A toy brand needs a small quadcopter with propeller guards for children and beginners who fly indoors or in a calm garden. Battery, forward camera and obstacle sensor plug in and come off by hand, so that a family can start simple and add to the toy. Beginners fly into walls and land hard, and the craft must take that daily.

The brand sells 100,000 a year through retail chains that reopen the price every season. It is a cheap product, and its cost must be able to fall after launch. Returns eat the margin, so a worn motor must be replaceable without opening the body.

The maker is a toy moulder with its own assembly line. Moulds should open straight, with side actions only where nothing else works. Assembly is by hand, and the line's screwdrivers are set up for one thread size.

Toy safety rules apply (EN 71-1, EN IEC 62115). A child must not be able to reach the bare cell, and a blocked rotor must not overheat anything.

| Target | Value |
|---|---|
| Size over the guards | at most 300 x 300 mm |
| Height | at most 65 mm |
| Mass with camera and obstacle sensor | at most 130 g |
| Supply | 3.7 V, 15 W in flight |
| Flight time | 0.11 h |
| Rotor speed, unloaded | about 9,000 rpm |
| Flat wall or floor met at 1 m/s | no damage; guards stay off the blades |
| Floor clearance, except at the feet | at least 6 mm |
| Obstacle sensing | a light-coloured wall at 0.5 m, on four sides |
| Force to release battery or camera | at most 10 N |

## Design

**Lifting 130 g on 15 W**

The power limit sets the rotor size. At 130 g each of four rotors carries 0.32 N. With a 117 mm disc (0.0108 m²) the ideal hover power is 0.32 x √(0.32 / (2 x 1.2 x 0.0108)) = 1.1 W, or 4.5 W for the craft. A 65 mm disc, which a small motor could turn directly, needs 1.8 times as much. That is over half of the 15 W before any loss in blade or motor, so I take the large disc.

Large blades turn slowly and want torque: I estimate 3 mN m each at 4,900 rpm in hover at 115 g, my mass budget, and 5 mN m at 6,200 rpm flat out. At 130 g hover takes 3.5 mN m at 5,200 rpm. A cheap 7 x 20 mm coreless brushed motor, wound for 52,000 rpm at 3.7 V, gives 3.7 V / 5,445 rad/s = 0.68 mN m per ampere. Driving the blades directly, it would need 4.4 A in hover and turn 12 W into heat in its 0.64 ohm winding. So it gets a gear pair, 11 to 63 teeth in module 0.3. The ratio of 5.73 brings the free speed to 9,080 rpm. At 1.55 A the rotor sees 0.68 x 1.55 x 5.73 = 6.0 mN m, against the 5 it needs plus friction.

The gear centres are 11.1 mm apart. I stand the motor upright, outboard of the rotor, with its shaft up. It hangs below the arm, where the legs need height anyway, and the blades stay low. One moulded carrier holds the motor and two sintered bronze bushes, 12.2 mm apart between their middles, so pinion and wheel take their centres from one piece. The 2 mm steel rotor shaft carries lift through a clip and a loose acetal collar to the lower bush. The wheel is acetal and the pinion nylon, an unlike pair that runs dry. The wheel's tall hub ends in two flats that drive the propeller, and one screw holds it.

For the cell, 15 W at 3.7 V is 4.05 A, and 0.11 h of that takes 0.45 Ah. A 0.55 Ah pouch of 8 x 20 x 40 mm leaves about a fifth in hand.

**Walls, floors and blades**

The rotors stand on a 139 mm square, which leaves 22 mm between neighbouring discs. The guards pass over nose and tail, so the body is low there and tallest in the middle.

A flat wall only ever touches the outer sides, and for that an arc of 101 degrees round each rotor would do. But arcs would leave about 110 mm open between neighbouring guards, where a chair leg or a finger can reach the blades. So each guard is a full ring. It takes two more spokes to carry its inner side, and arms 8.5 mm longer, because on the 127 mm square that suits arcs the rings would overlap by 11 mm. In all that adds 4 x (1.35 + 2 x 0.58) + 2 = 12 g. The rim's inner face is 7.5 mm outside the blade tips. Five spokes run under the blades and crank up beyond them. Polypropylene lets the guard bend and return. At 130 g and 1 m/s the craft brings 65 mJ; I estimate that a spoke reaches a blade at 75 mJ.

A landing on one foot is the arm's load case. Stopping from 1 m/s in an assumed 5 mm takes 100 m/s², or 13 N. The foot is 45 mm from where the arm's roof stops at the pod, which gives 585 N mm. Two ribs in the lower arm are deepest there. With an estimated section modulus of 17 mm³ the stress is 34 MPa, close to what ABS bears.

**Three modules in one belly**

The frame is two ABS halves that meet on a seam. Both mould with a straight pull, and the wires lie in the lower half before the upper one closes it. The battery slides in at the tail and the camera at the nose. The sensor clips under the belly, where it can look out between the legs on all four sides. A small port board between the three carries the frame's contacts for all of them.

A screwed battery door would cost a tool at every change and leave the cell bare in a child's hand. So the cell sits in a welded case with a spring arm moulded into its floor. The arm is 6.8 x 1.6 mm in section; pressed 13 mm from its root by 0.8 mm, it takes 3 x 2,200 x 2.3 x 0.8 / 13³ = 5.5 N. The camera's arm works the same way; it is 1.2 mm thick and takes about 5 N at the middle of its button. A rail on the battery's lid allows it in one way up only. Three 3 A contacts serve each pole.

The main board rides on four silicone grommets, which keep rotor vibration from the inertial sensor. Flange screws stop on the posts through the grommets, so the squeeze is fixed. The controller reads each motor's current, holds it to 2 A and cuts all drives after 0.3 s at that limit. A blocked motor would otherwise take about 5 A, since cell, leads and transistor add a little to its 0.64 ohm.

Four 28 AWG leads run in each arm, two to the motor and two to a light, pressed into slots and ending in one keyed plug. All four plugs have the same pin-out, so a swap damages no circuit. The ports use a five-way plug, which fits no arm's socket.

**Moulds and screws**

At 100,000 a year every rigid plastic piece is injection moulded, with walls near 1 mm and mostly about 1 degree of draft. Pods are alike, so trim, cap, guard, carrier and cover each need one shape for 400,000 pieces; the propellers come in two hands. The lips over the battery and the barbs of the sensor's hooks are undercuts. Windows in the floors below them let straight steel form them. Only the camera's lens opening needs a slide.

All 43 screws have one 1.4 mm thread. Boards, drives and harnesses drop into the lower frame, the pod covers close from below, and the finished top goes on. Trims, caps and guards follow, then the modules, and the propellers last. For a new motor, three screws free the pod cover; the motor unplugs inside the pod and pulls out downward.

**Against the brief**

- Size: met, about 280 mm square. Height: met, 55.5 mm.
- Mass: not shown. My budget is 115 g with both modules, and a less kind tally gives 130 g. That is the limit itself, so the first craft must be weighed.
- Supply: met, one 3.7 V cell. Power: missed at the heavier mass. An estimated 3.8 A, or 14 W, would hover 118 g, but 130 g takes 14 x 130 / 118 x √(130 / 118) = 16 W. Before release the craft must come down to 120 g, which by the same sum takes 14.4 W, to be tested. Which walls and pieces can give up those 10 g has to be worked out, and the model doesn't have the savings yet. Flight time: at 16 W the cell must give 16 / 3.7 x 0.11 = 0.48 Ah of its 0.55 Ah, to be tested.
- Free rotor speed: met, 9,080 rpm.
- Wall and floor at 1 m/s: to be tested; both margins are thin. Daily hard landings aren't covered yet: ABS bears less under repeated load, so the arm's ribs need a larger section than drawn.
- Floor clearance: met, 6.8 mm under the motors and 9.4 mm under the sensor.
- Obstacle sensing: an estimated 0.9 m to a white wall, to be tested.
- Release force: met for the battery's latch, 5.5 N at the middle of its button and about 8 N at the inner end. Met for the camera's latch too, about 5 N at the middle. At the button's front edge an arm of 1.4 mm would need nearly 11 N; at 1.2 mm it needs 11 x (1.2 / 1.4)³ = 6.9 N. The pull off the pins, six for the battery and four for the camera, isn't in these sums and must be measured before the contacts are chosen for good.
- Motor change with the body closed: the layout allows it, but the motor's fit needs an estimated 50 N to draw. That is hard on a smooth 7 mm can, so the carrier's pads must grip less or the spare motor must come with a puller, to be tested.
- Bare cell out of reach: the welded case shuts it in, but that the weld survives drops isn't shown. It must pass a drop test, or the lid needs a stronger joint. Toy safety standards, and the heat of a blocked rotor: to be tested.
- One thread size: met. Cost: not costed; 43 screws are the first place to look for savings.

Some weak spots remain. The rings are open above and below, and a child's test finger must show whether the blades need bars there too. An upward push of an estimated 3.5 N at the end of an outer spoke brings it to a blade, and at the longer inner spokes about 1.6 N is enough. That is too little for a toy that children grab. How the spokes get stiffer within the mass has to be worked out together with those bars, and the model has neither yet. Full thrust is an estimated 184 g, 1.4 times the heavier mass. It would draw 4 x 1.55 + 0.35 = 6.55 A through a supply plug rated at 6.5 A, so the controller holds the total to 6 A. That leaves about 184 x 5.65 / 6.2 = 168 g of thrust: 1.3 times the 130 g, or 1.2 on a nearly empty cell. That is little for climbing and steering at once. At 120 g it would be 168 / 120 = 1.4; if flight tests find that too weak, propeller and gearing must change.



design.py (build123d, millimetres) builds the pieces and their assembly, and ends with product, the parts list, where each made piece names the folder of its shop programs. Its other words: bodies: what moves as one, the first standing still; joins: how the copies of a body hold; joints: a tree, each at 0 in the pose drawn; after: joints that move first; holds_by: the pair that keeps a setting, or hand, or load; couples: gears, screws, belts and cables; cables: drawn only; order: each copy with the way it comes from, and how far; show: about six seconds of the product at work; comes_out: pulls right out; limbs: a latch, tab or flap that bends as part of its piece; yearly: how many are made in a year; spec: the ratings, loads, sizes and flows of such a product; drives: what moves each axis; tools: tool points with their payload; balances: it walks, flies, swims or balances; tolerances: datums, sizes and fits that matter, by piece. Part 1 of 3:

FILE: design.py
"""Toy quadcopter with propeller guards: four geared brushed drives on a moulded X frame, with plug-in battery, camera and obstacle sensor."""

import functools
import math

from build123d import *


# The nose points to -y, so the craft's left is +x. Body pieces have their origin in the middle of the frame's seam.
# Arm and pod pieces have theirs on the rotor axis, at the seam's height, with +x outward along the arm.
SEAM = 32  # over the floor
ARM_REACH = 98.3  # puts the rotors on a 139 mm square, where the guards' rings just clear each other
ARM_ANGLES = (-45, -135, 135, 45)  # front left, front right, rear right, rear left
BLADE_ANGLES = (47, 137, 43, 135)  # diagonal rotors turn the same way: front left and rear right clockwise
WALL = 0.9
SKIN, PLATE = 1.0, 1.15  # walls of the curved shells and of small flat pieces
DRAFT = math.tan(math.radians(1))
SEAM_GAP = 0.15
LEAD_IN = 0.3  # chamfer on pegs, spigots and their holes
COVE, ROOT = WALL / 2, 0.3  # inside radii between walls, and at the roots of ribs and bosses
BILGE_R, ARM_COVE = 2, 1.5  # inside the shallow corners along the belly's floor, and along arms and shoulders
WELD_RIDGE = (0.5, 0.3)  # width and height of the energy director under each welded lid

# Tapping screws, one thread in two lengths
SCREW_D, SCREW_L, LONG_SCREW_L, SCREW_HEAD_D, SCREW_HEAD_H = 1.4, 5, 6, 2.7, 1.16
PILOT_D, CLEAR_D, BOSS_D, HEAD_ROOM_D = 1.1, 1.7, 3.1, 3.2
PILOT_DEPTH = 4.7

# Arms and pods, as corners (x, y, radius) of their plan
ARM_HALF, ARM_DEPTH = 6.7, 4
POD = [(-17.5, ARM_HALF, 18), (-4.5, 13.3, 9), (7.5, 12.4, 18), (27.7, 4.4, 6)]
REAR_ROOT = [(-76.5, ARM_HALF, 0), (-76.5, -ARM_HALF, 0)]
FRONT_ROOT = [(-65, ARM_HALF, 33), (-78.8, 14.3, 0), (-84.5, 8, 0), (-67.5, -15.2, 0), (-59, -ARM_HALF, 11)]
POD_SEAM, POD_RIM = -22.7, 2.5
STRIP_HALF, STRIP_END = 3.6, -23.4
REAR_STRIP = [(STRIP_END, -STRIP_HALF, 0), (STRIP_END, STRIP_HALF, 0), (-63.9, STRIP_HALF, 1.5), (-68.8, -STRIP_HALF, 1.2)]
FRONT_STRIP = [(STRIP_END, -STRIP_HALF, 0), (STRIP_END, STRIP_HALF, 0), (-65, STRIP_HALF, 12), (-69.5, 5.8, 0.7), (-65.7, -0.7, 0), (-63.3, -6.8, 0.7), (-60.1, -STRIP_HALF, 7)]
ARM_PEGS, PEG_D, PEG_HOLE_D = (-50.5, -38.5), 1.5, 1.6
POD_SCREWS = (-17.5, 19.7)
ARM_SCREW, ARM_SCREW_SEAT = (-24.5, 0), -2.75
STRIP_GROOVE_X, STRIP_GROOVE, GROOVE_DEEP = -62.5, (3.5, 0.8), 0.3
RIB, ARM_RIB_Y = 0.8, 3.6
ARM_RIB = [(-54.1, -SEAM_GAP), (-40.5, 2.3), (-16, 2.3), (-10.5, 0), (-8, 0)]  # (x, height): deepest where the upper frame ends at the pod
WIRE_LANES, WIRE_SILL, COMB_X, CLIP_X = (2.2, 5), -1.4, -54.7, -8.8  # light and motor leads are pressed into slots at both ends of the ribs
PIP_D, PIP_H, PIP_PITCH, ARM_PIP_X, BLADE_PIP_R = 1.4, 0.4, 2.5, -14.5, 10  # one pip under a clockwise propeller and its arm, two under the others
TRIM_BASE = [(-22.6, 5.8, 0), (-17.3, 5.8, 17), (-4.3, 12.4, 8), (7.3, 11.5, 17), (26.8, 3.8, 5)]
TRIM_CROWN = [(-22.2, 4.5, 0), (-16.5, 4.2, 12), (-2, 7.2, 12), (10, 7.8, 12), (25.8, 3.4, 4)]
TRIM_WINDOW = [(-19.4, 1.9, 1.5), (-7, 3, 0), (-1, 4.4, 4), (12, 5.4, 4), (21.6, 1.9, 1.5)]
TRIM_TOP, TRIM_NIP = 5.6, 0.1  # the pod's bosses end a little lower, so that the cap clamps the trim
CAP_PLATE = [(-22, 4.2, 0.8), (-17, 3.6, 8), (-6, 4.4, 8), (0, 6.2, 8), (11.5, 7.4, 8), (25.5, 2.9, 3.4)]
CAP_TOP, CAP_D, CAP_CROWN = TRIM_TOP + 1, 10.6, 11.6
CAP_SLOTS, CAP_SLOT = (-11.3, -7.8), (1.6, 5)
CAP_VENT_R, CAP_VENT_D = 2.5, 2.2

# Hull: (y, half width at the seam, half width at the crease, height of the crease, height of the crown)
HULL = [(54, 12.6, 9, 4.2, 5), (44, 16.7, 12.5, 6, 7.2), (34, 20.3, 15.8, 7.4, 9), (24, 23.1, 17.7, 8.3, 10.3), (14, 24.9, 19, 8.7, 11),
        (4, 25.5, 19.8, 8.8, 11), (-6, 24.8, 19.5, 8.6, 10.6), (-16, 23.2, 18.2, 8, 9.8), (-26, 20.2, 15.6, 6.6, 8), (-36, 16, 12.4, 4.3, 5),
        (-46, 13.2, 10.4, 2.5, 2.9), (-56, 10.8, 8.4, 1.6, 1.9)]
TAIL_Y, TAIL_R, FRAME_FRONT, NOSE_Y = 51.5, 36, -34, -50
TAIL_HALF, TAIL_CORNER, TAIL_SWEEP, TAIL_RAKE, CREASE_GROOVE = (14.8, 13), 6, 0.3, 3.5, 0.7  # half widths at the foot and at the head of the tail
TUB_DEPTH, TUB_REAR, TUB_HALF = 15, 47, 12.8
FLOOR = WALL - TUB_DEPTH
DECK_ZONE = [(14, -12.8, 0), (30, 3.4, 0), (30, -40, 0)]
HULL_OPENING, DECK_OPENING = [(7, 28.5, 3), (9.5, 8, 0), (9.5, -14, 0)], [(16.6, 0, 0), (16.6, -23, 4)]  # under the canopy
FRAME_SCREWS = [(x * side, y, deep) for x, y, deep in ((20.8, 2, 7.6), (14.5, 38, 6.7)) for side in (1, -1)]  # with the depth that their bosses are cored to
FRAME_SCREW_SEAT, SPRUE_PAD, BELLY_SPRUE = -2, (0, -3.7, 11), (0, 0.8, -TUB_DEPTH)

# Canopy, hump, cheeks and visor. Vaults are rows of (y, half width, height of the top)
SPINE = [(-41, 10.4, 8.4), (-30, 10.9, 12.2), (-20, 12.6, 13.8), (-8, 14.3, 14.5), (3, 14.4, 14.6), (13, 12, 14.4), (22, 10.9, 13.7), (35, 9.5, 11.9), (48.5, 6, 8)]
NOSE_STEPS = [(-46.5, 10, 9.4, 6), (-53, 9.8, 8.2, 3.9)]  # y of the tip, half width and radius there, height
NOSE_SLOPE, CANOPY_WALL = 9, 1.15
HUMP = [(-30.5, 10.4, 15.8), (-18, 11.3, 17.5), (-9, 11.6, 17.8), (0, 10, 17.2), (7, 8.3, 16.4), (13, 7, 15.4)]
HUMP_SEAT, HUMP_ENDS = 12, (11, 3)
HUMP_HORN = [(8.5, -3.5, 0), (9.5, -13, 0), (12.2, -13, 0), (14.3, -2, 6), (14.2, 8.5, 0.9), (11.9, 9, 0.9), (11.3, -1, 0)]
HUMP_SCREWS = [(0, -8), (0, -18)]
SEAT_WINDOW, SEAT_WINDOWS = (5.4, 13), [(5.7, -16.5), (-5.7, -16.5)]  # they lighten the canopy under the hump
BAND = [(14, -10.7, 0), (30, 5.6, 0), (30, NOSE_Y + 5, 0), (15.2, NOSE_Y + 5, 0), (13.4, NOSE_Y, 2.5)]
CHEEK = [(14.2, -14.3, 0), (12.5, -24, 30), (11.2, -36.4, 0.6), (15.5, -33.6, 0), (28, -28, 0), (28, -2, 0), (19, -12.2, 6)]
CHEEK_PROUD, CHEEK_PEGS = 1.5, [(18.8, -18), (14.6, -27)]
VISOR_HALF, VISOR_REAR, VISOR_FRONT, VISOR_SEAT = 8.8, (-30.8, -34.3), (-32.4, -38), 8  # y at the tips and in the middle
VENTS, VENT_WIDE = [(37.5, 10), (29.5, 12.4), (21.5, 13)], 1.3
CANOPY_SCREWS = [(0, 33.5, 6.4), (5.5, -26.5, ARM_DEPTH), (-5.5, -26.5, ARM_DEPTH)]  # with the height of their seats
KEY_STEM, KEY_GAP, KEY_STOP, KEY_STROKE = (-2.6, 3.3), 0.3, (-2, 6), 0.9  # the stem and its gap to the switch, the stop post and its gap to the canopy
KEY_AT, KEY_R, KEY_SLIT, KEY_ARC, KEY_TAILS = (0, 3.3), 4.7, 1, (45, 295), [(5.8, 7.8), (6, -7.5)]

MODULE, PINION_TEETH, GEAR_TEETH, SHIFT, BACKLASH = 0.3, 11, 63, 0.3, 0.08
MOTOR_X = MODULE * (PINION_TEETH + GEAR_TEETH) / 2
MOTOR_D, MOTOR_L, MOTOR_SHAFT_D, MOTOR_SHAFT_OUT, MOTOR_FACE = 7, 20, 1, 5, -0.7
MOTOR_GRIP = 0.02  # the seat, which centres the can
MOUTH_GRIP, GRIP_L = 0.1, 2
PINION_L, PINION_TOP = 3.9, MOTOR_FACE + MOTOR_SHAFT_OUT
GEAR_Z, GEAR_FACE, GEAR_HUB_D, GEAR_RIM_R, GEAR_SPOKES = 0.7, 1.8, 4.6, 7.9, 6
SHAFT_D, SHAFT_PLAY, SHAFT_L, SHAFT_TOP, KNURL_L = 2, 0.03, 25, 8, 6
BUSH_D, BUSH_L, BUSH_PROUD, END_PLAY = 4, 2, 0.1, 0.3
CARRIER_TOP, TOWER_END, SLEEVE_END = 0.2, -13.8, -12.5
CARRIER_SCREWS, SPIGOT_D = [(-7.2, 0), (7, 7.4), (7, -7.4)], 2.8
POD_FLAT = 3.15  # from the pod's outline to the flat of its floor, where the carrier's lugs end
COVER_PEGS = [(3, y) for _, y in CARRIER_SCREWS[1:]]
COLLAR_TOP, COLLAR_L = TOWER_END - BUSH_PROUD - END_PLAY, 1.4
GROOVE_D, GROOVE_W, CLIP_D, CLIP_T = 1.5, 0.45, 4, 0.4  # for a DIN 6799 clip, size 1.5
GROOVE_FROM = COLLAR_TOP - COLLAR_L - GROOVE_W - (SHAFT_TOP - SHAFT_L)  # from the shaft's lower end
POD_SOCKET, POD_SOCKET_AT, POD_PLUG_OUT, POD_PITCH = (3.2, 4.4, 6.8), (4.7, 0, -9), 1, 1.25  # the motor's own plug hangs between tower and sleeve
CUP_HALF, CUP_INNER_END, CUP_KNEE, CUP_BOTTOM, COVER_WALL = 5.8, -5, -19.2, -25.2, 0.8
FOOT_X, FOOT_D, PAD_H, PAD_STEM_D, PAD_BARB = 22.3, 5.4, 1.7, 2.5, 0.45
FLATS, FLATS_FROM, FLATS_TOP = 3.3, 16.4, 19.8
GATE_X, GATE_GROOVE = 1.2, (4, 1.5, 0.5)  # the gate's mark on the gear's hub, and its room in the propeller's seat

# Propeller: (radius, leading half chord, trailing half chord, pitch angle, thickness)
BLADE = [(1.5, 5, 5, 17, 1.7), (7, 5.8, 6.1, 20, 1.6), (12, 7.1, 8, 21, 1.4), (17, 8.6, 9.2, 21.5, 1.2), (24, 9.9, 8.9, 22, 1.1),
         (35, 9.1, 8, 20.5, 1), (46, 7.9, 7.1, 18, 0.9), (58.5, 6.5, 6.1, 15, 0.9)]
BLADE_Z, BLADE_EDGE, CAMBER, TIP_ROUND = 19.5, 0.6, 0.045, 3.5
HUB_D, HUB_BOTTOM, HUB_TOP, HUB_SCREW_SEAT = 11.2, -3, 4, FLATS_TOP + 1.3

# Guard
GUARD_R, GUARD_RIM = 67.6, (3.2, 1.6)
SPOKE, SPOKE_ANGLE, SPOKE_RISE, HORN_R = (2.8, 2.4), 59, (60, 66), 70.4
INNER_SPOKE_ANGLE = 143  # two longer spokes pass beside the rotor's hub and carry the ring's inner side
SPOKE_ROOT, SPOKE_WEB = 4.6, (13, 3)  # depth at the ring; reach and half width of the web there
GUARD_Z, GUARD_RING_D, GUARD_TOP = CAP_TOP + 0.1 + SPOKE[1] / 2, 13.6, CAP_TOP + 0.2 + SPOKE_ROOT
BULGE_R, BULGE_TO = 13.5, 73

BOARD, BOARD_Y, BOARD_T, BOARD_Z = (36, 46), 2, 0.8, -0.8
BOARD_TOP = BOARD_Z + BOARD_T
DAMPER_D, DAMPER_WAIST, DAMPER_T, DAMPER_SQUEEZE = 5.2, 3.8, 0.8, 0.15  # a grommet: each flange is DAMPER_T thick when squeezed
POST_D, POST_TOP, FLANGE_SCREW_L, FLANGE_D = 2.8, BOARD_TOP + DAMPER_T, 4, 5
BOARD_SCREWS = [(x, y) for x in (14.6, -14.6) for y in (BOARD_Y + 19.6, BOARD_Y - 19.6)]
SWITCH_AT, SWITCH_H, SWITCH_TRAVEL = (-1.5, 3.3), 9.5, 0.25
BAROMETER_AT, FOAM, FOAM_WINDOW = (-7.6, -9), (5.2, 4.7, 1.5), (3, 2.5)  # a frame round the pressure sensor, and a pad over it
FOAM_CORNER = 0.6
ARM_SOCKETS = [(14.6, -10, 90), (-14.6, -10, -90), (-14.6, 10, -90), (14.6, 10, 90)]  # x, y, turn: leads leave to the socket's -y
SOCKET, SOCKET_PITCH = (1.8, 4.5, 1.6), 1.2  # Molex Pico-EZmate: its width beside the ways, its depth and its height
ARM_WAYS, PORT_WAYS, PORT_LEADS_X = 4, 5, -4.5  # the ports' plug has one blank way, so that it can't be swapped with an arm's
PORT_SOCKET = (PORT_LEADS_X - SOCKET_PITCH / 2, -17.6, 0)
PLUG_FACE = SOCKET[1] / 2 - 0.4
SUPPLY_AT, SUPPLY_SOCKET, SUPPLY_PITCH, SUPPLY_FACE = (5.9, -15.6), (8, 7.7, 2), 2, -4.4  # Molex Pico-Lock 2.0; its leads leave to -y
AERIAL_PAD = (-9.4, 23.2)
LIGHT_X, LIGHT_BOARD, LIGHT_PADS = sum(ARM_PEGS) / 2, (16.4, 6.6, 0.8), [(-2.2, 2), (-2.2, -2)]
LENS_WINDOW = (8.6, 4.8)
WIRE_D, SUPPLY_WIRE_D = 0.7, 1.5  # 28 and 20 AWG
LIGHT_Z = WALL - ARM_DEPTH + SKIN

PIN_PITCH, PIN_SIDE, PIN_OUT, PIN_TAIL, PIN_BACK, STRIP_L = 2.54, 0.64, 4, 1.8, 1.5, 5
PORT_Z, PORT_BOARD_HALF = STRIP_L - TUB_DEPTH, 12.4  # the sensor's socket ends flush with the belly
PIN_Z = PORT_Z + BOARD_T + PIN_PITCH / 2
BATTERY_FRONT, BATTERY_HALF, MODULE_Z, BATTERY_TOP, SLIDE_GAP = -12, 11.5, FLOOR + 0.05, -2.75, 0.25
GUIDE_GAP, GUIDE_LEAD = 0.15, 0.6  # play and lead-in of the rails that bring each socket to its pins
BAY_HALF, LIP_X, LIP_Z = BATTERY_HALF + GUIDE_GAP, BATTERY_HALF - 1, BATTERY_TOP + SKIN - WALL + 0.2
LIP_Y, LIP_RAMP = (-9, -5, -2), 0.75  # front of the lips over the battery's lid, start and end of their ramp; its rise
CAMERA_PORT_Y, CAMERA_NECK_HALF, CAMERA_TAIL, CAMERA_TOP = -30.5, 6.5, -27.3, -GUIDE_GAP
PORT_GAP = 0.5  # before each header, so that the frame stops the module and not the solder
BATTERY_ROW, CAMERA_ROW, SENSOR_ROW = BATTERY_FRONT - PORT_GAP - PIN_PITCH - PIN_BACK, CAMERA_PORT_Y + PORT_GAP + PIN_PITCH + PIN_BACK, -21.1
PORT_SCREWS = [(9.4, -26.8), (-9.4, -26.8)]
PORT_SUPPLY_PADS, PORT_SIGNAL_PADS = [(6.9, -23.9), (10, -23.2)], [(PORT_LEADS_X + 2.2 * lane, -23.5) for lane in (-1.5, -0.5, 0.5, 1.5)]
CELL, CELL_BOARD, CELL_Y, TAPE_T = (20, 40, 8), 2, 18.5, 0.5  # its protection board adds to its length
TAPE = (12, 26, TAPE_T)
CELL_Z = MODULE_Z + WALL + TAPE_T  # taped to the floor, with 1 mm above it to swell
BATTERY_BOARD, BATTERY_PADS = (20, -4.3, 1.9), [(side * 2 * PIN_PITCH, -2.4) for side in (-1, 1)]  # width, lower and upper edge; about the row of contacts
BATTERY_LATCH, BATTERY_LATCH_Y, BATTERY_LATCH_T = (-9, 8), (40.8, 47.6), 1.6  # root and tip in x of the spring arm, its two edges, its thickness
BATTERY_CATCH, BATTERY_BARB_X, BATTERY_BUTTON = 43, 3.5, (1, 7, 45.4, 1.9)  # the button's ends in x, its front and its height
CAMERA_LATCH, CAMERA_CATCH, CAMERA_LATCH_HALF, CAMERA_LATCH_T = (-44.5, -29.6), -31.8, 3.5, 1.2
BARB, BUTTON_PROUD, LATCH_STOP = 0.8, 0.7, 1.6
LATCH_PRESS = 5  # degrees that free either latch
RAIL_HALF, RAIL_TOP = 0.6, BATTERY_TOP + SKIN - WALL + 1.2  # on the battery's lid: it goes in one way up only
CAMERA_PLAN = [(12.4, NOSE_Y + 0.6, 4), (15.8, FRAME_FRONT - 0.2, 0)]
CAMERA_BOARD, LENS_Z = (20, 1, 10.4), -6.45
SENSOR_Y, SENSOR_D, SENSOR_BOTTOM, SENSOR_BOARD_D, SENSOR_BOARD_TOP = -16, 28, -22.6, 24.6, -19.4
SENSOR_RIM, SENSOR_WALL = -TUB_DEPTH - 0.05 - SKIN, 1.1
HOOK_X, HOOK_Y, HOOK_ROOT, HOOK_WIDE, HOOK_BARB = 6, 1.2, 5.55, 3.6, 0.5
SHROUD, SHROUD_TOP = (4 * PIN_PITCH + 2.8, PIN_PITCH + 2.8), PORT_Z - 1.5  # round the module's pins, and higher than they are
EYE_AT, EYE_WINDOW, LAMP_AT = (9, 1.4), 4.6, (9.3, -5.2)  # (outward, aside): a receiver and a lamp look out side by side, four ways
HOOD_WIDE, LAMP_SLIT = 5.2, (2.8, 0.3)  # a lamp's hood, and the width and the height over the board of the slit under its brow


# ---- Shapes that several pieces are built from


def both_sides(corners, across="y"):
    """Corners of a symmetric plan from those of one half, mirrored in y or in x."""
    return [*((x, -y, r) if across == "y" else (-x, y, r) for x, y, r in corners), *reversed(corners)]


def oblong(x0, x1, y0, y1, r=0):
    return [(x0, y0, r), (x1, y0, r), (x1, y1, r), (x0, y1, r)]


def outline(corners, z=0, inset=0):
    """A closed wire of lines and tangent arcs round corners (x, y, radius), at height z, moved inward by inset."""
    if sum(a[0] * b[1] - a[1] * b[0] for a, b in zip(corners, corners[1:] + corners[:1])) < 0:
        corners = corners[::-1]
    points, bends = [Vector(x, y, z) for x, y, _ in corners], []
    for k, point in enumerate(points):
        enter, leave = (point - points[k - 1]).normalized(), (points[(k + 1) % len(points)] - point).normalized()
        turn = math.atan2(enter.cross(leave).Z, enter.dot(leave))
        inward = Vector(0, 0, 1).cross(enter + leave).normalized()
        point += inward * (inset / math.cos(turn / 2))
        r = max(corners[k][2] - math.copysign(1, turn) * inset, 0.2) if corners[k][2] else 0
        run = r * abs(math.tan(turn / 2))
        bends.append((point - enter * run, point + inward * math.copysign(r / math.cos(turn / 2) - r, turn), point + leave * run, r))
    edges = []
    for k, (start, middle, end, r) in enumerate(bends):
        edges.append(Edge.make_line(bends[k - 1][2], start))
        if r:
            edges.append(Edge.make_three_point_arc(start, middle, end))
    return Wire(edges)


def stack(corners, *levels):
    """A solid on one plan, through levels of (height, inset)."""
    return Solid.make_loft([outline(corners, z, inset) for z, inset in levels], ruled=True)


def prism(corners, z0, z1, inset=0):
    return Solid.extrude(Face(outline(corners, z0, inset)), (0, 0, z1 - z0))


def pin(at, d, z0, z1):
    return Solid.make_cylinder(d / 2, abs(z1 - z0), Plane((at[0], at[1], min(z0, z1))))


def boss(at, d, tip, root):
    """A post that is d across at its tip and grows by its draft toward its root."""
    return Solid.make_cone(d / 2, d / 2 + DRAFT * abs(root - tip), abs(root - tip), Plane((at[0], at[1], tip), z_dir=(0, 0, root - tip)))


def pilot(at, mouth, way, depth=PILOT_DEPTH):
    """The cored hole for a tapping screw, from its mouth upward (1) or downward (-1)."""
    return Solid.make_cone(PILOT_D / 2 + 0.04, PILOT_D / 2 - 0.04, depth, Plane((at[0], at[1], mouth), z_dir=(0, 0, way)))


def peg(at, d, tip, root):
    """A post with a lead-in at its tip."""
    neck = tip + math.copysign(LEAD_IN, root - tip)
    return Solid.make_cone(d / 2 - LEAD_IN, d / 2, LEAD_IN, Plane((at[0], at[1], tip), z_dir=(0, 0, root - tip))) + boss(at, d, neck, root)


def funnel(at, d, mouth, way):
    """The lead-in of a hole that runs from its mouth upward (1) or downward (-1)."""
    return Solid.make_cone(d / 2 + LEAD_IN, d / 2 - 0.1, LEAD_IN + 0.1, Plane((at[0], at[1], mouth), z_dir=(0, 0, way)))


def profile(corners, plane, start, end):
    """A solid on a side view of corners (u, v) in this plane, from start to end across it."""
    face = Face(Wire.make_polygon([plane.from_local_coords((u, v, start)) for u, v in corners]))
    return Solid.extrude(face, plane.z_dir * (end - start))


def rib(x0, x1, y0, y1, tip, root, r=0):
    """A drafted rib or pad, of these sizes at its tip."""
    return stack(oblong(x0, x1, y0, y1, r), (tip, 0), (root, -0.7 * DRAFT * abs(root - tip)))


def rounded(shape, radius, where):
    """The shape with a radius on the edges that where picks."""
    return shape.fillet(radius, [edge for edge in shape.edges() if where(edge)])


def level(z):
    """Picks the edges that lie at this height."""
    return lambda edge: all(abs((edge @ t).Z - z) < 0.005 for t in (0, 0.5, 1))


def footed(shape, floor):
    """A rib with a radius round its root, which runs out just under the floor that it stands on."""
    box = shape.bounding_box()
    with BuildPart(mode=Mode.PRIVATE) as foot:
        add(prism(oblong(box.min.X - 1, box.max.X + 1, box.min.Y - 1, box.max.Y + 1), floor - 0.3, floor - 0.02))
        add(shape)
        fillet(foot.edges(Select.NEW).filter_by(level(floor - 0.02)), ROOT)
    return foot.part


def pair(shape):
    return [shape, shape.mirror(Plane.YZ)]


def on_arm(k):
    return Rot(0, 0, ARM_ANGLES[k]) * Pos(ARM_REACH, 0, 0)


def on_arms(*shapes):
    return [on_arm(k) * shape for k in range(4) for shape in shapes]


def eased(rows, at):
    """The row at this place on a smooth curve through the rows."""
    k = max(i for i in range(len(rows) - 1) if rows[i][0] <= at or i == 0)
    before, a, b, after = rows[max(k - 1, 0)], rows[k], rows[k + 1], rows[min(k + 2, len(rows) - 1)]
    step = b[0] - a[0]
    t = (at - a[0]) / step
    return [(1 + 2 * t) * (1 - t) ** 2 * q + t * t * (3 - 2 * t) * r + step * t * (1 - t) * ((1 - t) * (r - p) / (b[0] - before[0]) - t * (s - q) / (after[0] - a[0]))
            for p, q, r, s in zip(before, a, b, after)]


def rounding(distance, depth):
    """How wide a rounded end is at this distance from its tip, from 0 to 1."""
    return math.sqrt(1 - (1 - distance / depth) ** 2) if distance < depth else 1


def vault_rows(rows, ends, inset, count):
    """Rows of a vault whose plan is rounded over ends (front, rear), closer together toward the tips."""
    front, rear, out = rows[0][0] + inset, rows[-1][0] - inset, []
    for k in range(count):
        y = (front + rear) / 2 - (rear - front) / 2 * math.cos(math.pi * (k + 0.6) / (count + 0.2))
        _, half, top = eased(rows, y)
        full = min(rounding(y - front, ends[0] - inset), rounding(rear - y, ends[1] - inset))
        out.append((y, (half - inset) * full, top - inset, full))
    return out


def vault(rows, base, ends, fullness, inset=0, count=22):
    """A smooth arched body along y that stands on the height base; fullness 0.6 is round, 1 nearly square."""
    sections = []
    for y, half, top, full in vault_rows(rows, ends, inset, count):
        high = (top - base) * (1 - 0.8 * (1 - full) ** 4)
        side = [(1, 0), (0.98, 0.3 + 0.4 * fullness), (0.6 + 0.5 * fullness, 0.8 + 0.3 * fullness), (0.2 + 0.8 * fullness, 1.08 - 0.1 * fullness)]
        poles = [Vector(half * x, y, base + high * z) for x, z in [*side, (0, 1.05), *((-x, z) for x, z in reversed(side))]]
        sections.append(Wire([Edge.make_bezier(*poles), Edge.make_line(poles[-1], poles[0])]))
    return Solid.make_loft(sections)


def creased(rows, inset, way):
    """A smooth body along y with bowed flanks, a crease along each shoulder and a cambered top; way -1 hangs it below the seam."""
    sections = []
    for y, wide, crease, low, high in rows:
        half = [(wide + 0.1, -1), (wide - 0.15, 0.68 * low), (crease, low), (0, 2 * high - low)]
        poles = [Vector(x, y, z) for x, z in [*half, *((-x, z) for x, z in half[-2::-1])]]
        inward = [(b - a).normalized().cross(Vector(0, 1, 0)) for a, b in zip(poles, poles[1:])]
        poles = [p + (m + n) * (inset / (1 + m.dot(n))) for p, m, n in zip(poles, inward[:1] + inward, inward + inward[-1:])]
        poles = [Vector(p.X, y, way * (p.Z if 0 < k < 6 else -1)) for k, p in enumerate(poles)]
        sections.append(Wire([*(Edge.make_bezier(*poles[k:k + 3]) for k in (0, 2, 4)), Edge.make_line(poles[6], poles[0])]))
    return Solid.make_loft(sections)


@functools.cache
def hull(inset=0):
    return creased(HULL, inset, 1)


@functools.cache
def upper_body(inset=0):
    """The hull between its raked tail, rounded at the corners, and the frame's front."""
    plans = []
    for z, half, rake, front in zip((-0.5 if inset else 0, 13), TAIL_HALF, (0, TAIL_RAKE), (FRAME_FRONT, FRAME_FRONT + 0.3)):
        apex = TAIL_Y - rake + TAIL_R * (math.hypot(1, TAIL_SWEEP) - 1)
        plan = both_sides([(half + 18, front, 0), (half + 18, apex - TAIL_SWEEP * half - 30, 0), (half, apex - TAIL_SWEEP * half, TAIL_CORNER)], "x")
        plan.insert(3, (0, apex, TAIL_R))
        plans.append(outline(plan, z, inset))
    return (hull(inset) & Solid.make_loft(plans, ruled=True)).solid()


def crease_groove():
    """The groove along the hull's shoulder, from the tail to under the canopy's band."""
    return Solid.make_loft([Wire.make_polygon([(crease + CREASE_GROOVE * u, y, low + z) for u, z in ((-1, -0.2), (0.5, -0.2), (0.5, 1), (-1.1, 1))]) for y, _, crease, low, _ in HULL[:8]])


@functools.cache
def tub(inset=0):
    """The belly: the hull's seam line, drawn in to a flat floor."""
    rows = [(y, wide, min(TUB_HALF, wide - 1.5), TUB_DEPTH + 0.6, TUB_DEPTH + 1.2) for y, wide, *_ in HULL[:-1]]
    ends = stack(oblong(-40, 40, FRAME_FRONT, TUB_REAR), (0.5 if inset else 0, 0.9 * inset), (0.9 * inset - TUB_DEPTH, 0.9 * inset + 0.4))
    return (creased(rows, inset, -1) & ends).solid()


@functools.cache
def arms(way, wall=0):
    """The four half arms with their pods, above (1) or below (-1) the seam; with a wall, the room inside them."""
    levels = [(-0.5, wall - 0.05) if wall else (0, 0), (1.8 - 0.41 * wall, 0.2 + 0.96 * wall), (ARM_DEPTH - wall, 2 + 0.47 * wall)]
    front, rear = (stack(both_sides(POD) + root, *((way * z, inset) for z, inset in levels)) for root in (FRONT_ROOT, REAR_ROOT))
    return pair(on_arm(0) * front) + pair(on_arm(3) * rear)


def arm_rooms(way):
    """The rooms inside the half arms, with their corners rounded."""
    return [rounded(room, ARM_COVE, level(way * (ARM_DEPTH - WALL))) for room in arms(way, WALL)]


def tub_room():
    """The room inside the belly, with its corners rounded."""
    room = rounded(tub(SKIN), BILGE_R, lambda edge: level(FLOOR)(edge) and edge.length > TUB_REAR)
    return rounded(room, WALL, lambda edge: edge.center().Z < 0 and edge.bounding_box().size.Y < SKIN)


def cup_plan(inner_end=CUP_INNER_END):
    return oblong(inner_end, MOTOR_X + CUP_HALF, -CUP_HALF, CUP_HALF, CUP_HALF - 0.25)


def notch(half, y0, y1, sill, top=1):
    """An opening that runs from its sill up through a wall's rim, with draft for the steel that forms it."""
    return stack(oblong(-half, half, y0, y1), (sill, 0), (top, -3 * DRAFT * (top - sill)))


def port_notches():
    camera = both_sides([(CAMERA_NECK_HALF + 2, FRAME_FRONT - 2, 0), (CAMERA_NECK_HALF, FRAME_FRONT + 1.2, 0), (CAMERA_NECK_HALF, CAMERA_TAIL + 1, 0)], "x")
    notches = [notch(BAY_HALF, TUB_REAR - 3, TUB_REAR + 2, FLOOR), stack(camera, (FLOOR, 0), (1, -3 * DRAFT * (1 - FLOOR)))]
    return [rounded(opening, ROOT, lambda edge: level(FLOOR)(edge) and abs(edge.center().X) > 1) for opening in notches]


def lip_rooms():
    """The room under each lip over the battery, with the lip's ramp, down through a window in the floor."""
    front, ramp, rear = LIP_Y
    levels = ((-TUB_DEPTH - 0.5, 0.75, 0.22), (LIP_Z + LIP_RAMP, 0.02, 0.04))
    room = Solid.make_loft([outline(oblong(LIP_X - lean, BAY_HALF + back, front - lean, rear + lean, ROOT), z) for z, lean, back in levels], ruled=True)
    return pair(room & profile([(front - 2, -20), (rear + 2, -20), (rear + 2, LIP_Z + LIP_RAMP), (rear, LIP_Z + LIP_RAMP), (ramp, LIP_Z), (front - 2, LIP_Z)], Plane.YZ, 0, 20))


def shroud_plan(y):
    return oblong(-SHROUD[0] / 2, SHROUD[0] / 2, y - SHROUD[1] / 2, y + SHROUD[1] / 2, 0.6)


def deck_cut():
    return stack(both_sides(DECK_ZONE, "x"), (ARM_DEPTH, 0), (14, -0.55))


def pod_cuts():
    return on_arms(stack(oblong(POD_SEAM, 30, -15, 15), (POD_RIM, 0), (6, -0.2)))


# ---- Frame


def screw_well(at, seat, outside):
    """Room for a screw's head and shank, and above them the socket that takes the upper frame's boss."""
    head, socket = rounded(boss(at, HEAD_ROOM_D, seat, outside - 1), (HEAD_ROOM_D - SCREW_HEAD_D) / 2, level(seat)), rounded(boss(at, BOSS_D + 0.2, seat + 1, seat + 3), ROOT, level(seat + 1))
    return [head, pin(at, CLEAR_D, seat - 1, seat + 2), socket, funnel(at, BOSS_D + 0.25, seat + 2, -1)]


def damper_seat(at):
    """The foot of a post for the main board, with three ribs for its damper to stand on."""
    seat = BOARD_Z - DAMPER_T
    with BuildPart(mode=Mode.PRIVATE) as foot:
        add(Rot(0, 0, 60) * boss((0, 0), POST_D + 0.1, seat, -TUB_DEPTH))
        with PolarLocations(0, 3):
            add(rib(0, DAMPER_D / 2 - 0.1, -RIB / 2, RIB / 2, seat, -TUB_DEPTH))
        fillet(foot.edges(Select.NEW).filter_by(lambda edge: edge.length > POST_D), COVE)
    return Pos(*at) * Rot(0, 0, 0 if at[0] > 0 else 180) * foot.part


def arm_ribs():
    """Two ribs that carry the pod's load into the arm, and leave a channel for a motor lead at each wall; a comb joins their inner ends."""
    start, (end, high), floor, inner, outer, r = COMB_X - RIB / 2, ARM_RIB[-1], WALL / 2 - ARM_DEPTH, ARM_RIB_Y, ARM_RIB_Y + RIB, RIB / 2 - 0.05
    half = [(start + RIB, inner, 0.6), (end, inner, r), (end, outer, r), (start, outer, r)]
    ribs = stack([*half, *((x, -y, radius) for x, y, radius in reversed(half))], (3, 0), (floor, -0.08))
    return ribs & profile([(start - 1, floor), (start - 1, ARM_RIB[0][1]), *ARM_RIB[:-1], (end + 1, high), (end + 1, floor)], Plane.XZ, -6, 6)


def wire_clips():
    """The comb's two ends at the arm's walls, and a finger beside the outer end of each rib."""
    floor, top, root = WALL / 2 - ARM_DEPTH, -SEAM_GAP - 0.1, ARM_RIB_Y + RIB / 2
    wall = [(root, floor), (ARM_HALF - 2.2, floor), (ARM_HALF - 0.6, WIRE_SILL), (ARM_HALF - 0.6, top), (root, top)]
    clips = [profile(wall, Plane.YZ, COMB_X, COMB_X + RIB), prism(oblong(CLIP_X - RIB / 2, CLIP_X + RIB / 2, root, WIRE_LANES[1] + 1.3), floor, top)]
    return [*clips, *(clip.mirror(Plane.XZ) for clip in clips)]


def wire_slots():
    """Slots in comb and fingers that grip the leads."""
    grip, top = WIRE_D / 2 - 0.02, -SEAM_GAP
    slot = [(-grip, WIRE_SILL), (grip, WIRE_SILL), (grip, top - LEAD_IN), (grip + LEAD_IN + SEAM_GAP, 0), (-grip - LEAD_IN - SEAM_GAP, 0), (-grip, top - LEAD_IN)]
    return [Pos(0, side * y) * profile(slot, Plane.YZ, x - RIB, x + RIB) for side in (1, -1) for x, y in ((COMB_X, WIRE_LANES[0]), (COMB_X + RIB / 2, WIRE_LANES[1]), (CLIP_X, WIRE_LANES[1]))]


def lip_wall():
    """The wall that carries a lip over the battery, with its gusset."""
    front, middle, rear = LIP_Y
    with BuildPart(mode=Mode.PRIVATE) as wall:
        add(rib(BAY_HALF + 0.03, BAY_HALF + WALL, front - 0.9, rear + 0.9, LIP_Z + PLATE, -TUB_DEPTH, 0.35))
        add(rib(BAY_HALF + 0.5, 25, middle - RIB / 2, middle + RIB / 2, -8, -TUB_DEPTH))
        fillet(wall.edges(Select.NEW).filter_by(lambda edge: edge.length > 2 * RIB), COVE)
    return wall.part


def make_lower_frame():
    arm_floor, in_floor, in_belly, (lip_front, _, lip_rear) = WALL - ARM_DEPTH, WALL / 2 - ARM_DEPTH, tub(SKIN / 2), LIP_Y
    with BuildPart() as frame:
        add(tub())
        add(arms(-1))
        fillet(frame.edges(Select.NEW).filter_by(lambda edge: edge.center().Z < -SEAM_GAP), COVE)
        add([tub_room(), *arm_rooms(-1)], mode=Mode.SUBTRACT)
        # Inside the belly: screw wells, the walls of the battery's lips, and rails for the camera's neck
        add([well for at in FRAME_SCREWS[::2] for well in pair(Pos(*at[:2]) * Rot(0, 0, 180) * boss((0, 0), BOSS_D + 2, 0, -TUB_DEPTH) & in_belly)])
        fillet(frame.edges(Select.NEW), ROOT)
        add(pair(lip_wall() & in_belly))
        fillet(frame.edges(Select.NEW), ROOT)
        add(pair(rib(CAMERA_NECK_HALF - 1, CAMERA_NECK_HALF + 1.6, FRAME_FRONT + 0.7, CAMERA_PORT_Y, 0, -TUB_DEPTH, 0.4) & in_belly))
        fillet(frame.edges(Select.NEW).filter_by(lambda edge: edge.center().Z < -SEAM_GAP), ROOT)
        # Posts for both boards, and the camera's rails as they run on under the port board
        with BuildPart(mode=Mode.PRIVATE) as fittings:
            add([damper_seat(at) for at in BOARD_SCREWS])
            add([footed(boss(at, BOSS_D, PORT_Z, FLOOR - 0.2), FLOOR) for at in PORT_SCREWS])
            add(pair(rib(CAMERA_NECK_HALF - 0.8, CAMERA_NECK_HALF + 1.5, CAMERA_PORT_Y - 1, PORT_SCREWS[0][1], PORT_Z, -TUB_DEPTH)))
            # Unbroken rails guide the battery from the rear screw wells to two lips, which hold its nose down before it meets the pins
            add(pair(footed(rib(BAY_HALF + 0.05, BAY_HALF + 0.05 + RIB, lip_rear + 0.4, FRAME_SCREWS[-1][1] - 0.8, FLOOR + 2.5, FLOOR - 0.2), FLOOR)))
            add(pair(rib(LIP_X + 0.2, BAY_HALF + WALL / 2, lip_front + 0.3, lip_rear - 0.3, LIP_Z + PLATE, -TUB_DEPTH)))
            add(in_belly, mode=Mode.INTERSECT)
        add([fittings.part, *(peg(at, POST_D, POST_TOP, BOARD_Z - DAMPER_T) for at in BOARD_SCREWS)])
        add([*port_notches(), *lip_rooms()], mode=Mode.SUBTRACT)
        for at in FRAME_SCREWS:
            add(screw_well(at, FRAME_SCREW_SEAT, -TUB_DEPTH), mode=Mode.SUBTRACT)
        add([pilot(at, POST_TOP, -1) for at in BOARD_SCREWS], mode=Mode.SUBTRACT)
        add([pilot(at, PORT_Z, -1) for at in PORT_SCREWS], mode=Mode.SUBTRACT)
        # In the floor: windows for the two barbs, the battery's button, the sensor's plug and hooks, and cooling slots under the cell
        with BuildSketch(Plane.XY.offset(FLOOR)):
            add(Face(outline(oblong(BATTERY_BARB_X - 0.6, BATTERY_LATCH[1] + 0.6, BATTERY_LATCH_Y[0] - 0.5, BATTERY_CATCH + 0.1, 0.3))))
            add(Face(outline(oblong(BATTERY_BUTTON[0] - 1, BATTERY_BUTTON[1] + 1, BATTERY_BUTTON[2] - 0.4, TUB_REAR + 1, 0.6))))
            with Locations((0, CAMERA_CATCH - 0.1 + 1.3)):
                RectangleRounded(2 * CAMERA_LATCH_HALF + 0.8, 2.6, 0.3)
            with Locations((0, SENSOR_ROW)):
                RectangleRounded(SHROUD[0] + 0.4, SHROUD[1] + 0.4, 0.6)
            with Locations((HOOK_X - 0.9, SENSOR_Y + HOOK_Y), (0.9 - HOOK_X, SENSOR_Y + HOOK_Y)):
                Rectangle(1.9, HOOK_WIDE + 0.5)
            with Locations((0, CELL_Y + 2.5)), GridLocations(5.4, 0, 4, 1):
                SlotOverall(32, 3.2, rotation=90)
        extrude(amount=-2, mode=Mode.SUBTRACT)
        add(stack(shroud_plan(SENSOR_ROW), (-TUB_DEPTH, -0.2 - LEAD_IN), (LEAD_IN + 0.1 - TUB_DEPTH, -0.1)), mode=Mode.SUBTRACT)  # lead-in for the sensor's shroud
        # In each arm and pod: ribs, bosses, pegs for the light, and openings for lens and drive; under it the pips of its propeller
        add(on_arms(arm_ribs(), *(boss((x, 0), BOSS_D, TRIM_TOP - TRIM_NIP, in_floor) for x in POD_SCREWS), boss(ARM_SCREW, BOSS_D + 2, ARM_SCREW_SEAT + 2, in_floor)))
        fillet(frame.edges(Select.NEW), ROOT)
        add(on_arms(*wire_clips(), *(peg((x, 0), PEG_D - 0.2, 0.6, arm_floor) for x in ARM_PEGS)))
        add(on_arms(*wire_slots()), mode=Mode.SUBTRACT)
        add([on_arm(k) * pin((ARM_PIP_X + n * PIP_PITCH, 0), PIP_D, -ARM_DEPTH - PIP_H, -ARM_DEPTH) for k in range(4) for n in range(1 + k % 2)])
        with BuildPart(mode=Mode.PRIVATE) as openings:
            add([pilot((x, 0), TRIM_TOP - TRIM_NIP, -1) for x in POD_SCREWS])
            add(screw_well(ARM_SCREW, ARM_SCREW_SEAT, -ARM_DEPTH))
            add(prism(cup_plan(), -5, -2, 1))
            add([pin(at, SPIGOT_D + 0.25, -5, arm_floor) for at in CARRIER_SCREWS])
            add([pin(at, PEG_HOLE_D + 0.1, -5, arm_floor) for at in COVER_PEGS])
            add(prism(oblong(LIGHT_X - LENS_WINDOW[0] / 2, LIGHT_X + LENS_WINDOW[0] / 2, -LENS_WINDOW[1] / 2, LENS_WINDOW[1] / 2, 2), -5, -2))
        add(on_arms(*openings.solids()), mode=Mode.SUBTRACT)
    return frame.part


def upper_room():
    """The room inside the hull and under the deck, with its corners along the shoulders, at the tail and at the front rounded."""
    room = rounded(upper_body(SKIN), ARM_COVE, lambda edge: edge.length > TUB_REAR and edge.center().Z > 0)
    room = rounded(room, COVE, lambda edge: edge.center().Y > TUB_REAR and edge.bounding_box().min.Z > ARM_DEPTH)
    room = (room - prism(both_sides(DECK_ZONE, "x"), ARM_DEPTH - WALL, 15)).solid()
    return rounded(room, COVE, lambda edge: level(ARM_DEPTH - WALL)(edge) and edge.center().Y < FRAME_FRONT + 2 * SKIN)


def make_upper_frame():
    in_hull, in_roof, rear_screw = upper_body(SKIN / 2) + prism(oblong(-30, 30, -30, 50), -5, 0), ARM_DEPTH - WALL / 2, CANOPY_SCREWS[0]
    tube_end = LIGHT_Z + LIGHT_BOARD[2] + SEAM_GAP
    with BuildPart() as frame:
        add([upper_body(), *arms(1)])
        add([upper_room(), *arm_rooms(1)], mode=Mode.SUBTRACT)
        # Bosses, the seat of the canopy's rear screw, and a tab that holds the battery down, notched for its rail
        add([side for at in FRAME_SCREWS[::2] for side in pair(Pos(*at[:2]) * Rot(0, 0, 180) * peg((0, 0), BOSS_D, FRAME_SCREW_SEAT + 1, 12) & in_hull)])
        fillet(frame.edges(Select.NEW), ROOT)
        add(boss(rear_screw, BOSS_D + 2.2, rear_screw[2] - WALL, 12) & in_hull)
        fillet(frame.edges(Select.NEW), COVE)
        add(rib(-BATTERY_HALF, BATTERY_HALF, TUB_REAR - 1, TUB_REAR - 0.2, BATTERY_TOP + SKIN - WALL + SLIDE_GAP, 9, 0.35) & in_hull)
        fillet(frame.edges(Select.NEW), ROOT)
        add(rounded(stack(oblong(-RAIL_HALF, RAIL_HALF, TUB_REAR - 2, TUB_REAR + 1), (RAIL_TOP + SLIDE_GAP, -0.4), (BATTERY_TOP, -0.5)), ROOT, level(RAIL_TOP + SLIDE_GAP)), mode=Mode.SUBTRACT)
        add(pair(rib(2.6, 2.6 + RIB, FRAME_FRONT + 0.5, CAMERA_TAIL, 0, in_roof, 0.35)))  # hold the camera's neck down
        fillet(frame.edges(Select.NEW).filter_by(lambda edge: edge.center().Z > SEAM_GAP), ROOT)
        # In each arm: a screw boss, and tubes that hold the light board down and take the pegs of lower frame and strip
        add(on_arms(peg(ARM_SCREW, BOSS_D, ARM_SCREW_SEAT + 1, in_roof), *(boss((x, 0), BOSS_D + 0.1, tube_end, in_roof) for x in ARM_PEGS)))
        fillet(frame.edges(Select.NEW), COVE)
        add([*pair(crease_groove()), *pod_cuts()], mode=Mode.SUBTRACT)
        # Ahead of the shoulders the hull gives way to a flat deck for canopy and cheeks
        add(deck_cut(), mode=Mode.SUBTRACT)
        add([prism(both_sides(HULL_OPENING, "x"), 5, 15) - prism(oblong(-12, 12, SPRUE_PAD[1] - 2.5, SPRUE_PAD[1] + 2.5), 0, 20), prism(both_sides(DECK_OPENING, "x"), 1, ARM_DEPTH)], mode=Mode.SUBTRACT)
        add(boss(SPRUE_PAD, 4, SPRUE_PAD[2], SPRUE_PAD[2] - 1))
        add([pilot(at, FRAME_SCREW_SEAT + 1, 1, at[2]) for at in FRAME_SCREWS], mode=Mode.SUBTRACT)
        add([boss(rear_screw, BOSS_D + 0.3, rear_screw[2], 12), *(pin(at, CLEAR_D, at[2] - 2, at[2]) for at in CANOPY_SCREWS)], mode=Mode.SUBTRACT)
        add([hole for at in CHEEK_PEGS for hole in pair(pin(at, PEG_HOLE_D, 2, 5))], mode=Mode.SUBTRACT)
        add(on_arms(*(boss((x, 0), PEG_HOLE_D, 2, -2) + pin((x, 0), PEG_HOLE_D, 2, 5) + funnel((x, 0), PEG_HOLE_D, tube_end, 1) for x in ARM_PEGS)), mode=Mode.SUBTRACT)
        add(on_arms(pilot(ARM_SCREW, ARM_SCREW_SEAT + 1, 1)), mode=Mode.SUBTRACT)
    return frame.part


def strip(corners):
    with BuildPart() as piece:
        add(stack(corners, (ARM_DEPTH, 0), (ARM_DEPTH + 0.8, 0.02), (ARM_DEPTH + PLATE, 0.35)))
        add([pin((x, 0), PEG_D, ARM_DEPTH - 2.2, ARM_DEPTH) for x in ARM_PEGS])
    return piece.part


def mirrored(part, plane):
    with BuildPart() as piece:
        add(part)
        mirror(about=plane, mode=Mode.REPLACE)
    return piece.part


def make_front_left_strip():
    return strip(FRONT_STRIP)


def make_front_right_strip():
    return mirrored(strip(FRONT_STRIP), Plane.XZ)


def make_rear_left_strip():
    with BuildPart() as piece:
        add(strip(REAR_STRIP))
        with BuildSketch(Plane.XY.offset(ARM_DEPTH + PLATE)), Locations((STRIP_GROOVE_X, 0)):
            SlotOverall(*STRIP_GROOVE)
        extrude(amount=-GROOVE_DEEP, mode=Mode.SUBTRACT)
    return piece.part


def make_rear_right_strip():
    return mirrored(make_rear_left_strip(), Plane.XZ)


# ---- Canopy


@functools.cache
def spine(inset=0):
    return vault(SPINE, 1.5, (9, 4), 1, inset, 30)


@functools.cache
def nose_steps(inset=0):
    """Two tongues that rise toward the spine, each with a rounded edge."""
    steps = []
    for tip, half, radius, high in NOSE_STEPS:
        plan = both_sides([(half, 0, radius), (half + 0.6, 13, 0)], "x")
        levels = [(-8, inset - 1.2), (-1.1 - 0.3 * inset, 0.2 + inset), (-0.35 - 0.8 * inset, 0.6 + 0.7 * inset), (-inset, 1.5 + 0.3 * inset)]
        steps.append(Pos(0, tip, high) * Rot(NOSE_SLOPE, 0, 0) * stack(plan, *levels))
    return steps


@functools.cache
def hump_dome(inset=0):
    return vault(HUMP, HUMP_SEAT - 1, HUMP_ENDS, 0.65, inset)


def hump_plan(z0, z1, grow):
    """The hump's footprint with its two horns, grown all round and raised from z0 to z1."""
    rows = vault_rows(HUMP, HUMP_ENDS, -grow, 14)
    with BuildPart() as plan:
        with BuildSketch(Plane.XY.offset(z0)):
            with BuildLine():
                Spline(*((half, y) for y, half, *_ in rows), *((-half, y) for y, half, *_ in reversed(rows)), periodic=True)
            make_face()
        extrude(amount=z1 - z0, dir=(0, 0, 1))
        add(pair(prism(HUMP_HORN, z0, z1, -grow)))
        add(pair(prism(oblong(8, 12, -4, 2), z0, z1)))
    return plan.part


def visor_plan(z0, z1, grow=0):
    tip = VISOR_HALF + grow
    with BuildPart() as plan:
        with BuildSketch(Plane.XY.offset(z0)):
            with BuildLine():
                rear, front = (ThreePointArc((-tip, ends + shift), (0, middle + shift), (tip, ends + shift)) for (ends, middle), shift in ((VISOR_REAR, grow), (VISOR_FRONT, -grow)))
                Line(rear @ 0, front @ 0)
                Line(rear @ 1, front @ 1)
            make_face()
        extrude(amount=z1 - z0, dir=(0, 0, 1))
    return plan.part


def canopy_room(depth):
    """What lies more than depth under the spine and the nose's steps, below the seats of hump and visor."""
    with BuildPart() as room:
        add(spine(depth))
        add(prism(oblong(-20, 20, HUMP[0][0] - depth, HUMP[-1][0] + depth), HUMP_SEAT - depth, 20), mode=Mode.SUBTRACT)
        for step in nose_steps(depth):
            add(step)
        add(visor_plan(VISOR_SEAT - depth, 20, depth), mode=Mode.SUBTRACT)
    return room.part


def key_tails():
    """The two straight ends of the slit round the power key."""
    return [(Vector(KEY_AT) + Vector(KEY_R, 0).rotate(Axis.Z, angle), Vector(end)) for angle, end in zip(KEY_ARC, KEY_TAILS)]


def frame_room():
    """What the canopy leaves free below the deck."""
    return stack(oblong(-60, 60, FRAME_FRONT - 0.55, 80), (-1, 0), (ARM_DEPTH, 0.35))

def make_canopy():
    with BuildPart() as canopy:
        add(hull(-CANOPY_WALL - 0.05))
        add(prism(both_sides(BAND, "x"), -0.5, 15), mode=Mode.INTERSECT)
        add(spine())
        for step in nose_steps():
            add(step)
        add(hump_plan(HUMP_SEAT, 20, SEAM_GAP), mode=Mode.SUBTRACT)
        add(visor_plan(VISOR_SEAT, 20, SEAM_GAP), mode=Mode.SUBTRACT)
        add(canopy_room(CANOPY_WALL), mode=Mode.SUBTRACT)
        add(hull(-0.05) & prism(oblong(-40, 40, NOSE_Y + CANOPY_WALL, 53), -2, 15), mode=Mode.SUBTRACT)
        add([frame_room(), prism(oblong(-40, 40, -60, 0), -8, 0)], mode=Mode.SUBTRACT)
        add(pair(prism(CHEEK, 3, 15, -0.1)), mode=Mode.SUBTRACT)
        # Room for the gate marks of cheeks, hump and visor
        add([*pair(pin((CHEEK[2][0] + 0.3, CHEEK[2][1] + 1.3), 1.6, 3, 15)), pin((0, HUMP[-1][0] - 1.5), 4.1, HUMP_SEAT, 20),
             pin((0, VISOR_FRONT[1] + 1.5), 4.1, VISOR_SEAT, 20)], mode=Mode.SUBTRACT)
        with BuildSketch(Plane.XY.offset(6)):
            for y, length in VENTS:
                with Locations((0, y)):
                    SlotOverall(length, VENT_WIDE)
            with Locations(KEY_AT):
                Circle(KEY_R)  # passage for the power key's stem, with a ledge for its stop
            with Locations((KEY_STOP[0] - 0.8, KEY_STOP[1] + 1)):
                Circle(2, mode=Mode.SUBTRACT)
            with Locations((1, SPRUE_PAD[1] + 1)):
                RectangleRounded(7, 6.6, 1.5)  # room for the frame's sprue mark
            with Locations(*SEAT_WINDOWS):
                RectangleRounded(*SEAT_WINDOW, 1.5)
            for start, end in key_tails():
                SlotCenterPoint((start + end) / 2, end, KEY_SLIT + 1)
        extrude(amount=10, mode=Mode.SUBTRACT)
        # Screw bosses and holes
        add([boss(at, BOSS_D, at[2], HUMP_SEAT - 0.5) for at in CANOPY_SCREWS])
        add([pilot(at, at[2], 1) for at in CANOPY_SCREWS], mode=Mode.SUBTRACT)
        add([pin(at, CLEAR_D, HUMP_SEAT - 2, HUMP_SEAT) for at in HUMP_SCREWS], mode=Mode.SUBTRACT)
    return canopy.part


def make_hump():
    with BuildPart() as hump:
        add(hump_dome())
        add(pair(stack(HUMP_HORN, (HUMP_SEAT, 0), (HUMP_SEAT + 0.7, 0.05), (HUMP_SEAT + 1.3, 0.5))))
        split(bisect_by=Plane.XY.offset(HUMP_SEAT))
        add(hump_dome(SKIN + 0.05), mode=Mode.SUBTRACT)
        # A slit frees the power key, which bends down on the switch by its stem
        with BuildSketch(Plane.XY.offset(HUMP_SEAT + 0.5)):
            with BuildLine(mode=Mode.PRIVATE):
                arc = CenterArc(KEY_AT, KEY_R, KEY_ARC[0], KEY_ARC[1] - KEY_ARC[0])
            SlotArc(arc, KEY_SLIT)
            for start, end in key_tails():
                SlotCenterPoint((start + end) / 2, end, KEY_SLIT + 0.1)
        extrude(amount=8, mode=Mode.SUBTRACT)
        with BuildPart(mode=Mode.PRIVATE) as posts:
            add([boss(KEY_STEM, 2.2, BOARD_TOP + SWITCH_H + KEY_GAP, 19), boss(KEY_STOP, 1.4, HUMP_SEAT + KEY_STROKE, 19)])
            add([boss(at, BOSS_D, HUMP_SEAT, 19) for at in HUMP_SCREWS])
            add(hump_dome(SKIN / 2) + pin(KEY_STEM, 4, 5, HUMP_SEAT), mode=Mode.INTERSECT)
        add(posts.part)
        add([pilot(at, HUMP_SEAT, 1, PILOT_DEPTH - 0.1) for at in HUMP_SCREWS], mode=Mode.SUBTRACT)
    return hump.part


@functools.cache
def make_left_cheek():
    with BuildPart() as cheek:
        add(hull(-CHEEK_PROUD))
        add(prism(CHEEK, ARM_DEPTH, 15), mode=Mode.INTERSECT)
        add(hull(SKIN - CHEEK_PROUD), mode=Mode.SUBTRACT)
        for at in CHEEK_PEGS:
            add(boss(at, 2.5, ARM_DEPTH, 12) & hull(SKIN / 2 - CHEEK_PROUD))
            add(pin(at, PEG_D, ARM_DEPTH - 1.3, ARM_DEPTH))
    return cheek.part


def make_right_cheek():
    return mirrored(make_left_cheek(), Plane.YZ)


def make_visor():
    with BuildPart() as visor:
        add(visor_plan(VISOR_SEAT, 15))
        add(spine(0.2), mode=Mode.INTERSECT)
    return visor.part


# ---- Pods


def trim_body(wall=0):
    """The pod's shroud; with a wall, the room inside it."""
    base, crown = both_sides(TRIM_BASE), both_sides(TRIM_CROWN)
    return Solid.make_loft([outline(base, POD_RIM - wall, wall), outline(base, POD_RIM + 0.8 - 0.6 * wall, wall + 0.05), outline(crown, TRIM_TOP - wall, 0.4 * wall + 0.5 * bool(wall))], ruled=True)


def make_pod_trim():
    with BuildPart() as trim:
        add(trim_body())
        add(trim_body(SKIN), mode=Mode.SUBTRACT)
        add(prism(both_sides(TRIM_WINDOW), 3, 7), mode=Mode.SUBTRACT)  # under the cap; the pod's two bosses locate the trim by its ends
    return trim.part


def make_motor_cap():
    with BuildPart() as cap:
        add(stack(both_sides(CAP_PLATE), (TRIM_TOP, 0), (CAP_TOP - 0.4, 0.02), (CAP_TOP, 0.3)))
        add(boss((MOTOR_X, 0), CAP_D - 0.1, CAP_CROWN, CAP_TOP))
        fillet(cap.edges().group_by(Axis.Z)[-1], 0.6)
        add(boss((MOTOR_X, 0), CAP_D - 0.1 - 2 * SKIN, CAP_CROWN - PLATE, TRIM_TOP - 1), mode=Mode.SUBTRACT)
        with BuildSketch(Plane.XY.offset(TRIM_TOP)):
            Circle(GEAR_HUB_D / 2 + 0.6)
            with Locations((MOTOR_X, 0)), PolarLocations(CAP_VENT_R, 3):
                Circle(CAP_VENT_D / 2)
            with Locations(*((x, 0) for x in CAP_SLOTS)):
                RectangleRounded(*CAP_SLOT, 0.4)
            with Locations(*((x, 0) for x in POD_SCREWS)):
                Circle(CLEAR_D / 2)
        extrude(amount=CAP_CROWN - TRIM_TOP, mode=Mode.SUBTRACT)
        add([pin((3.5, y), 1.4, TRIM_TOP - WALL, TRIM_TOP) for y in (3.9, -3.9)])  # pegs that centre it in the trim's window
    return cap.part


def ears(radius):
    """Plan of the three lugs that join carrier and pod cover to the frame."""
    with BuildSketch() as plan:
        for at, root in zip(CARRIER_SCREWS, ((0, 0), (MOTOR_X - 1, 1), (MOTOR_X - 1, -1))):
            SlotCenterPoint((Vector(at) + Vector(root)) / 2, at, 2 * radius)
    return plan.sketch
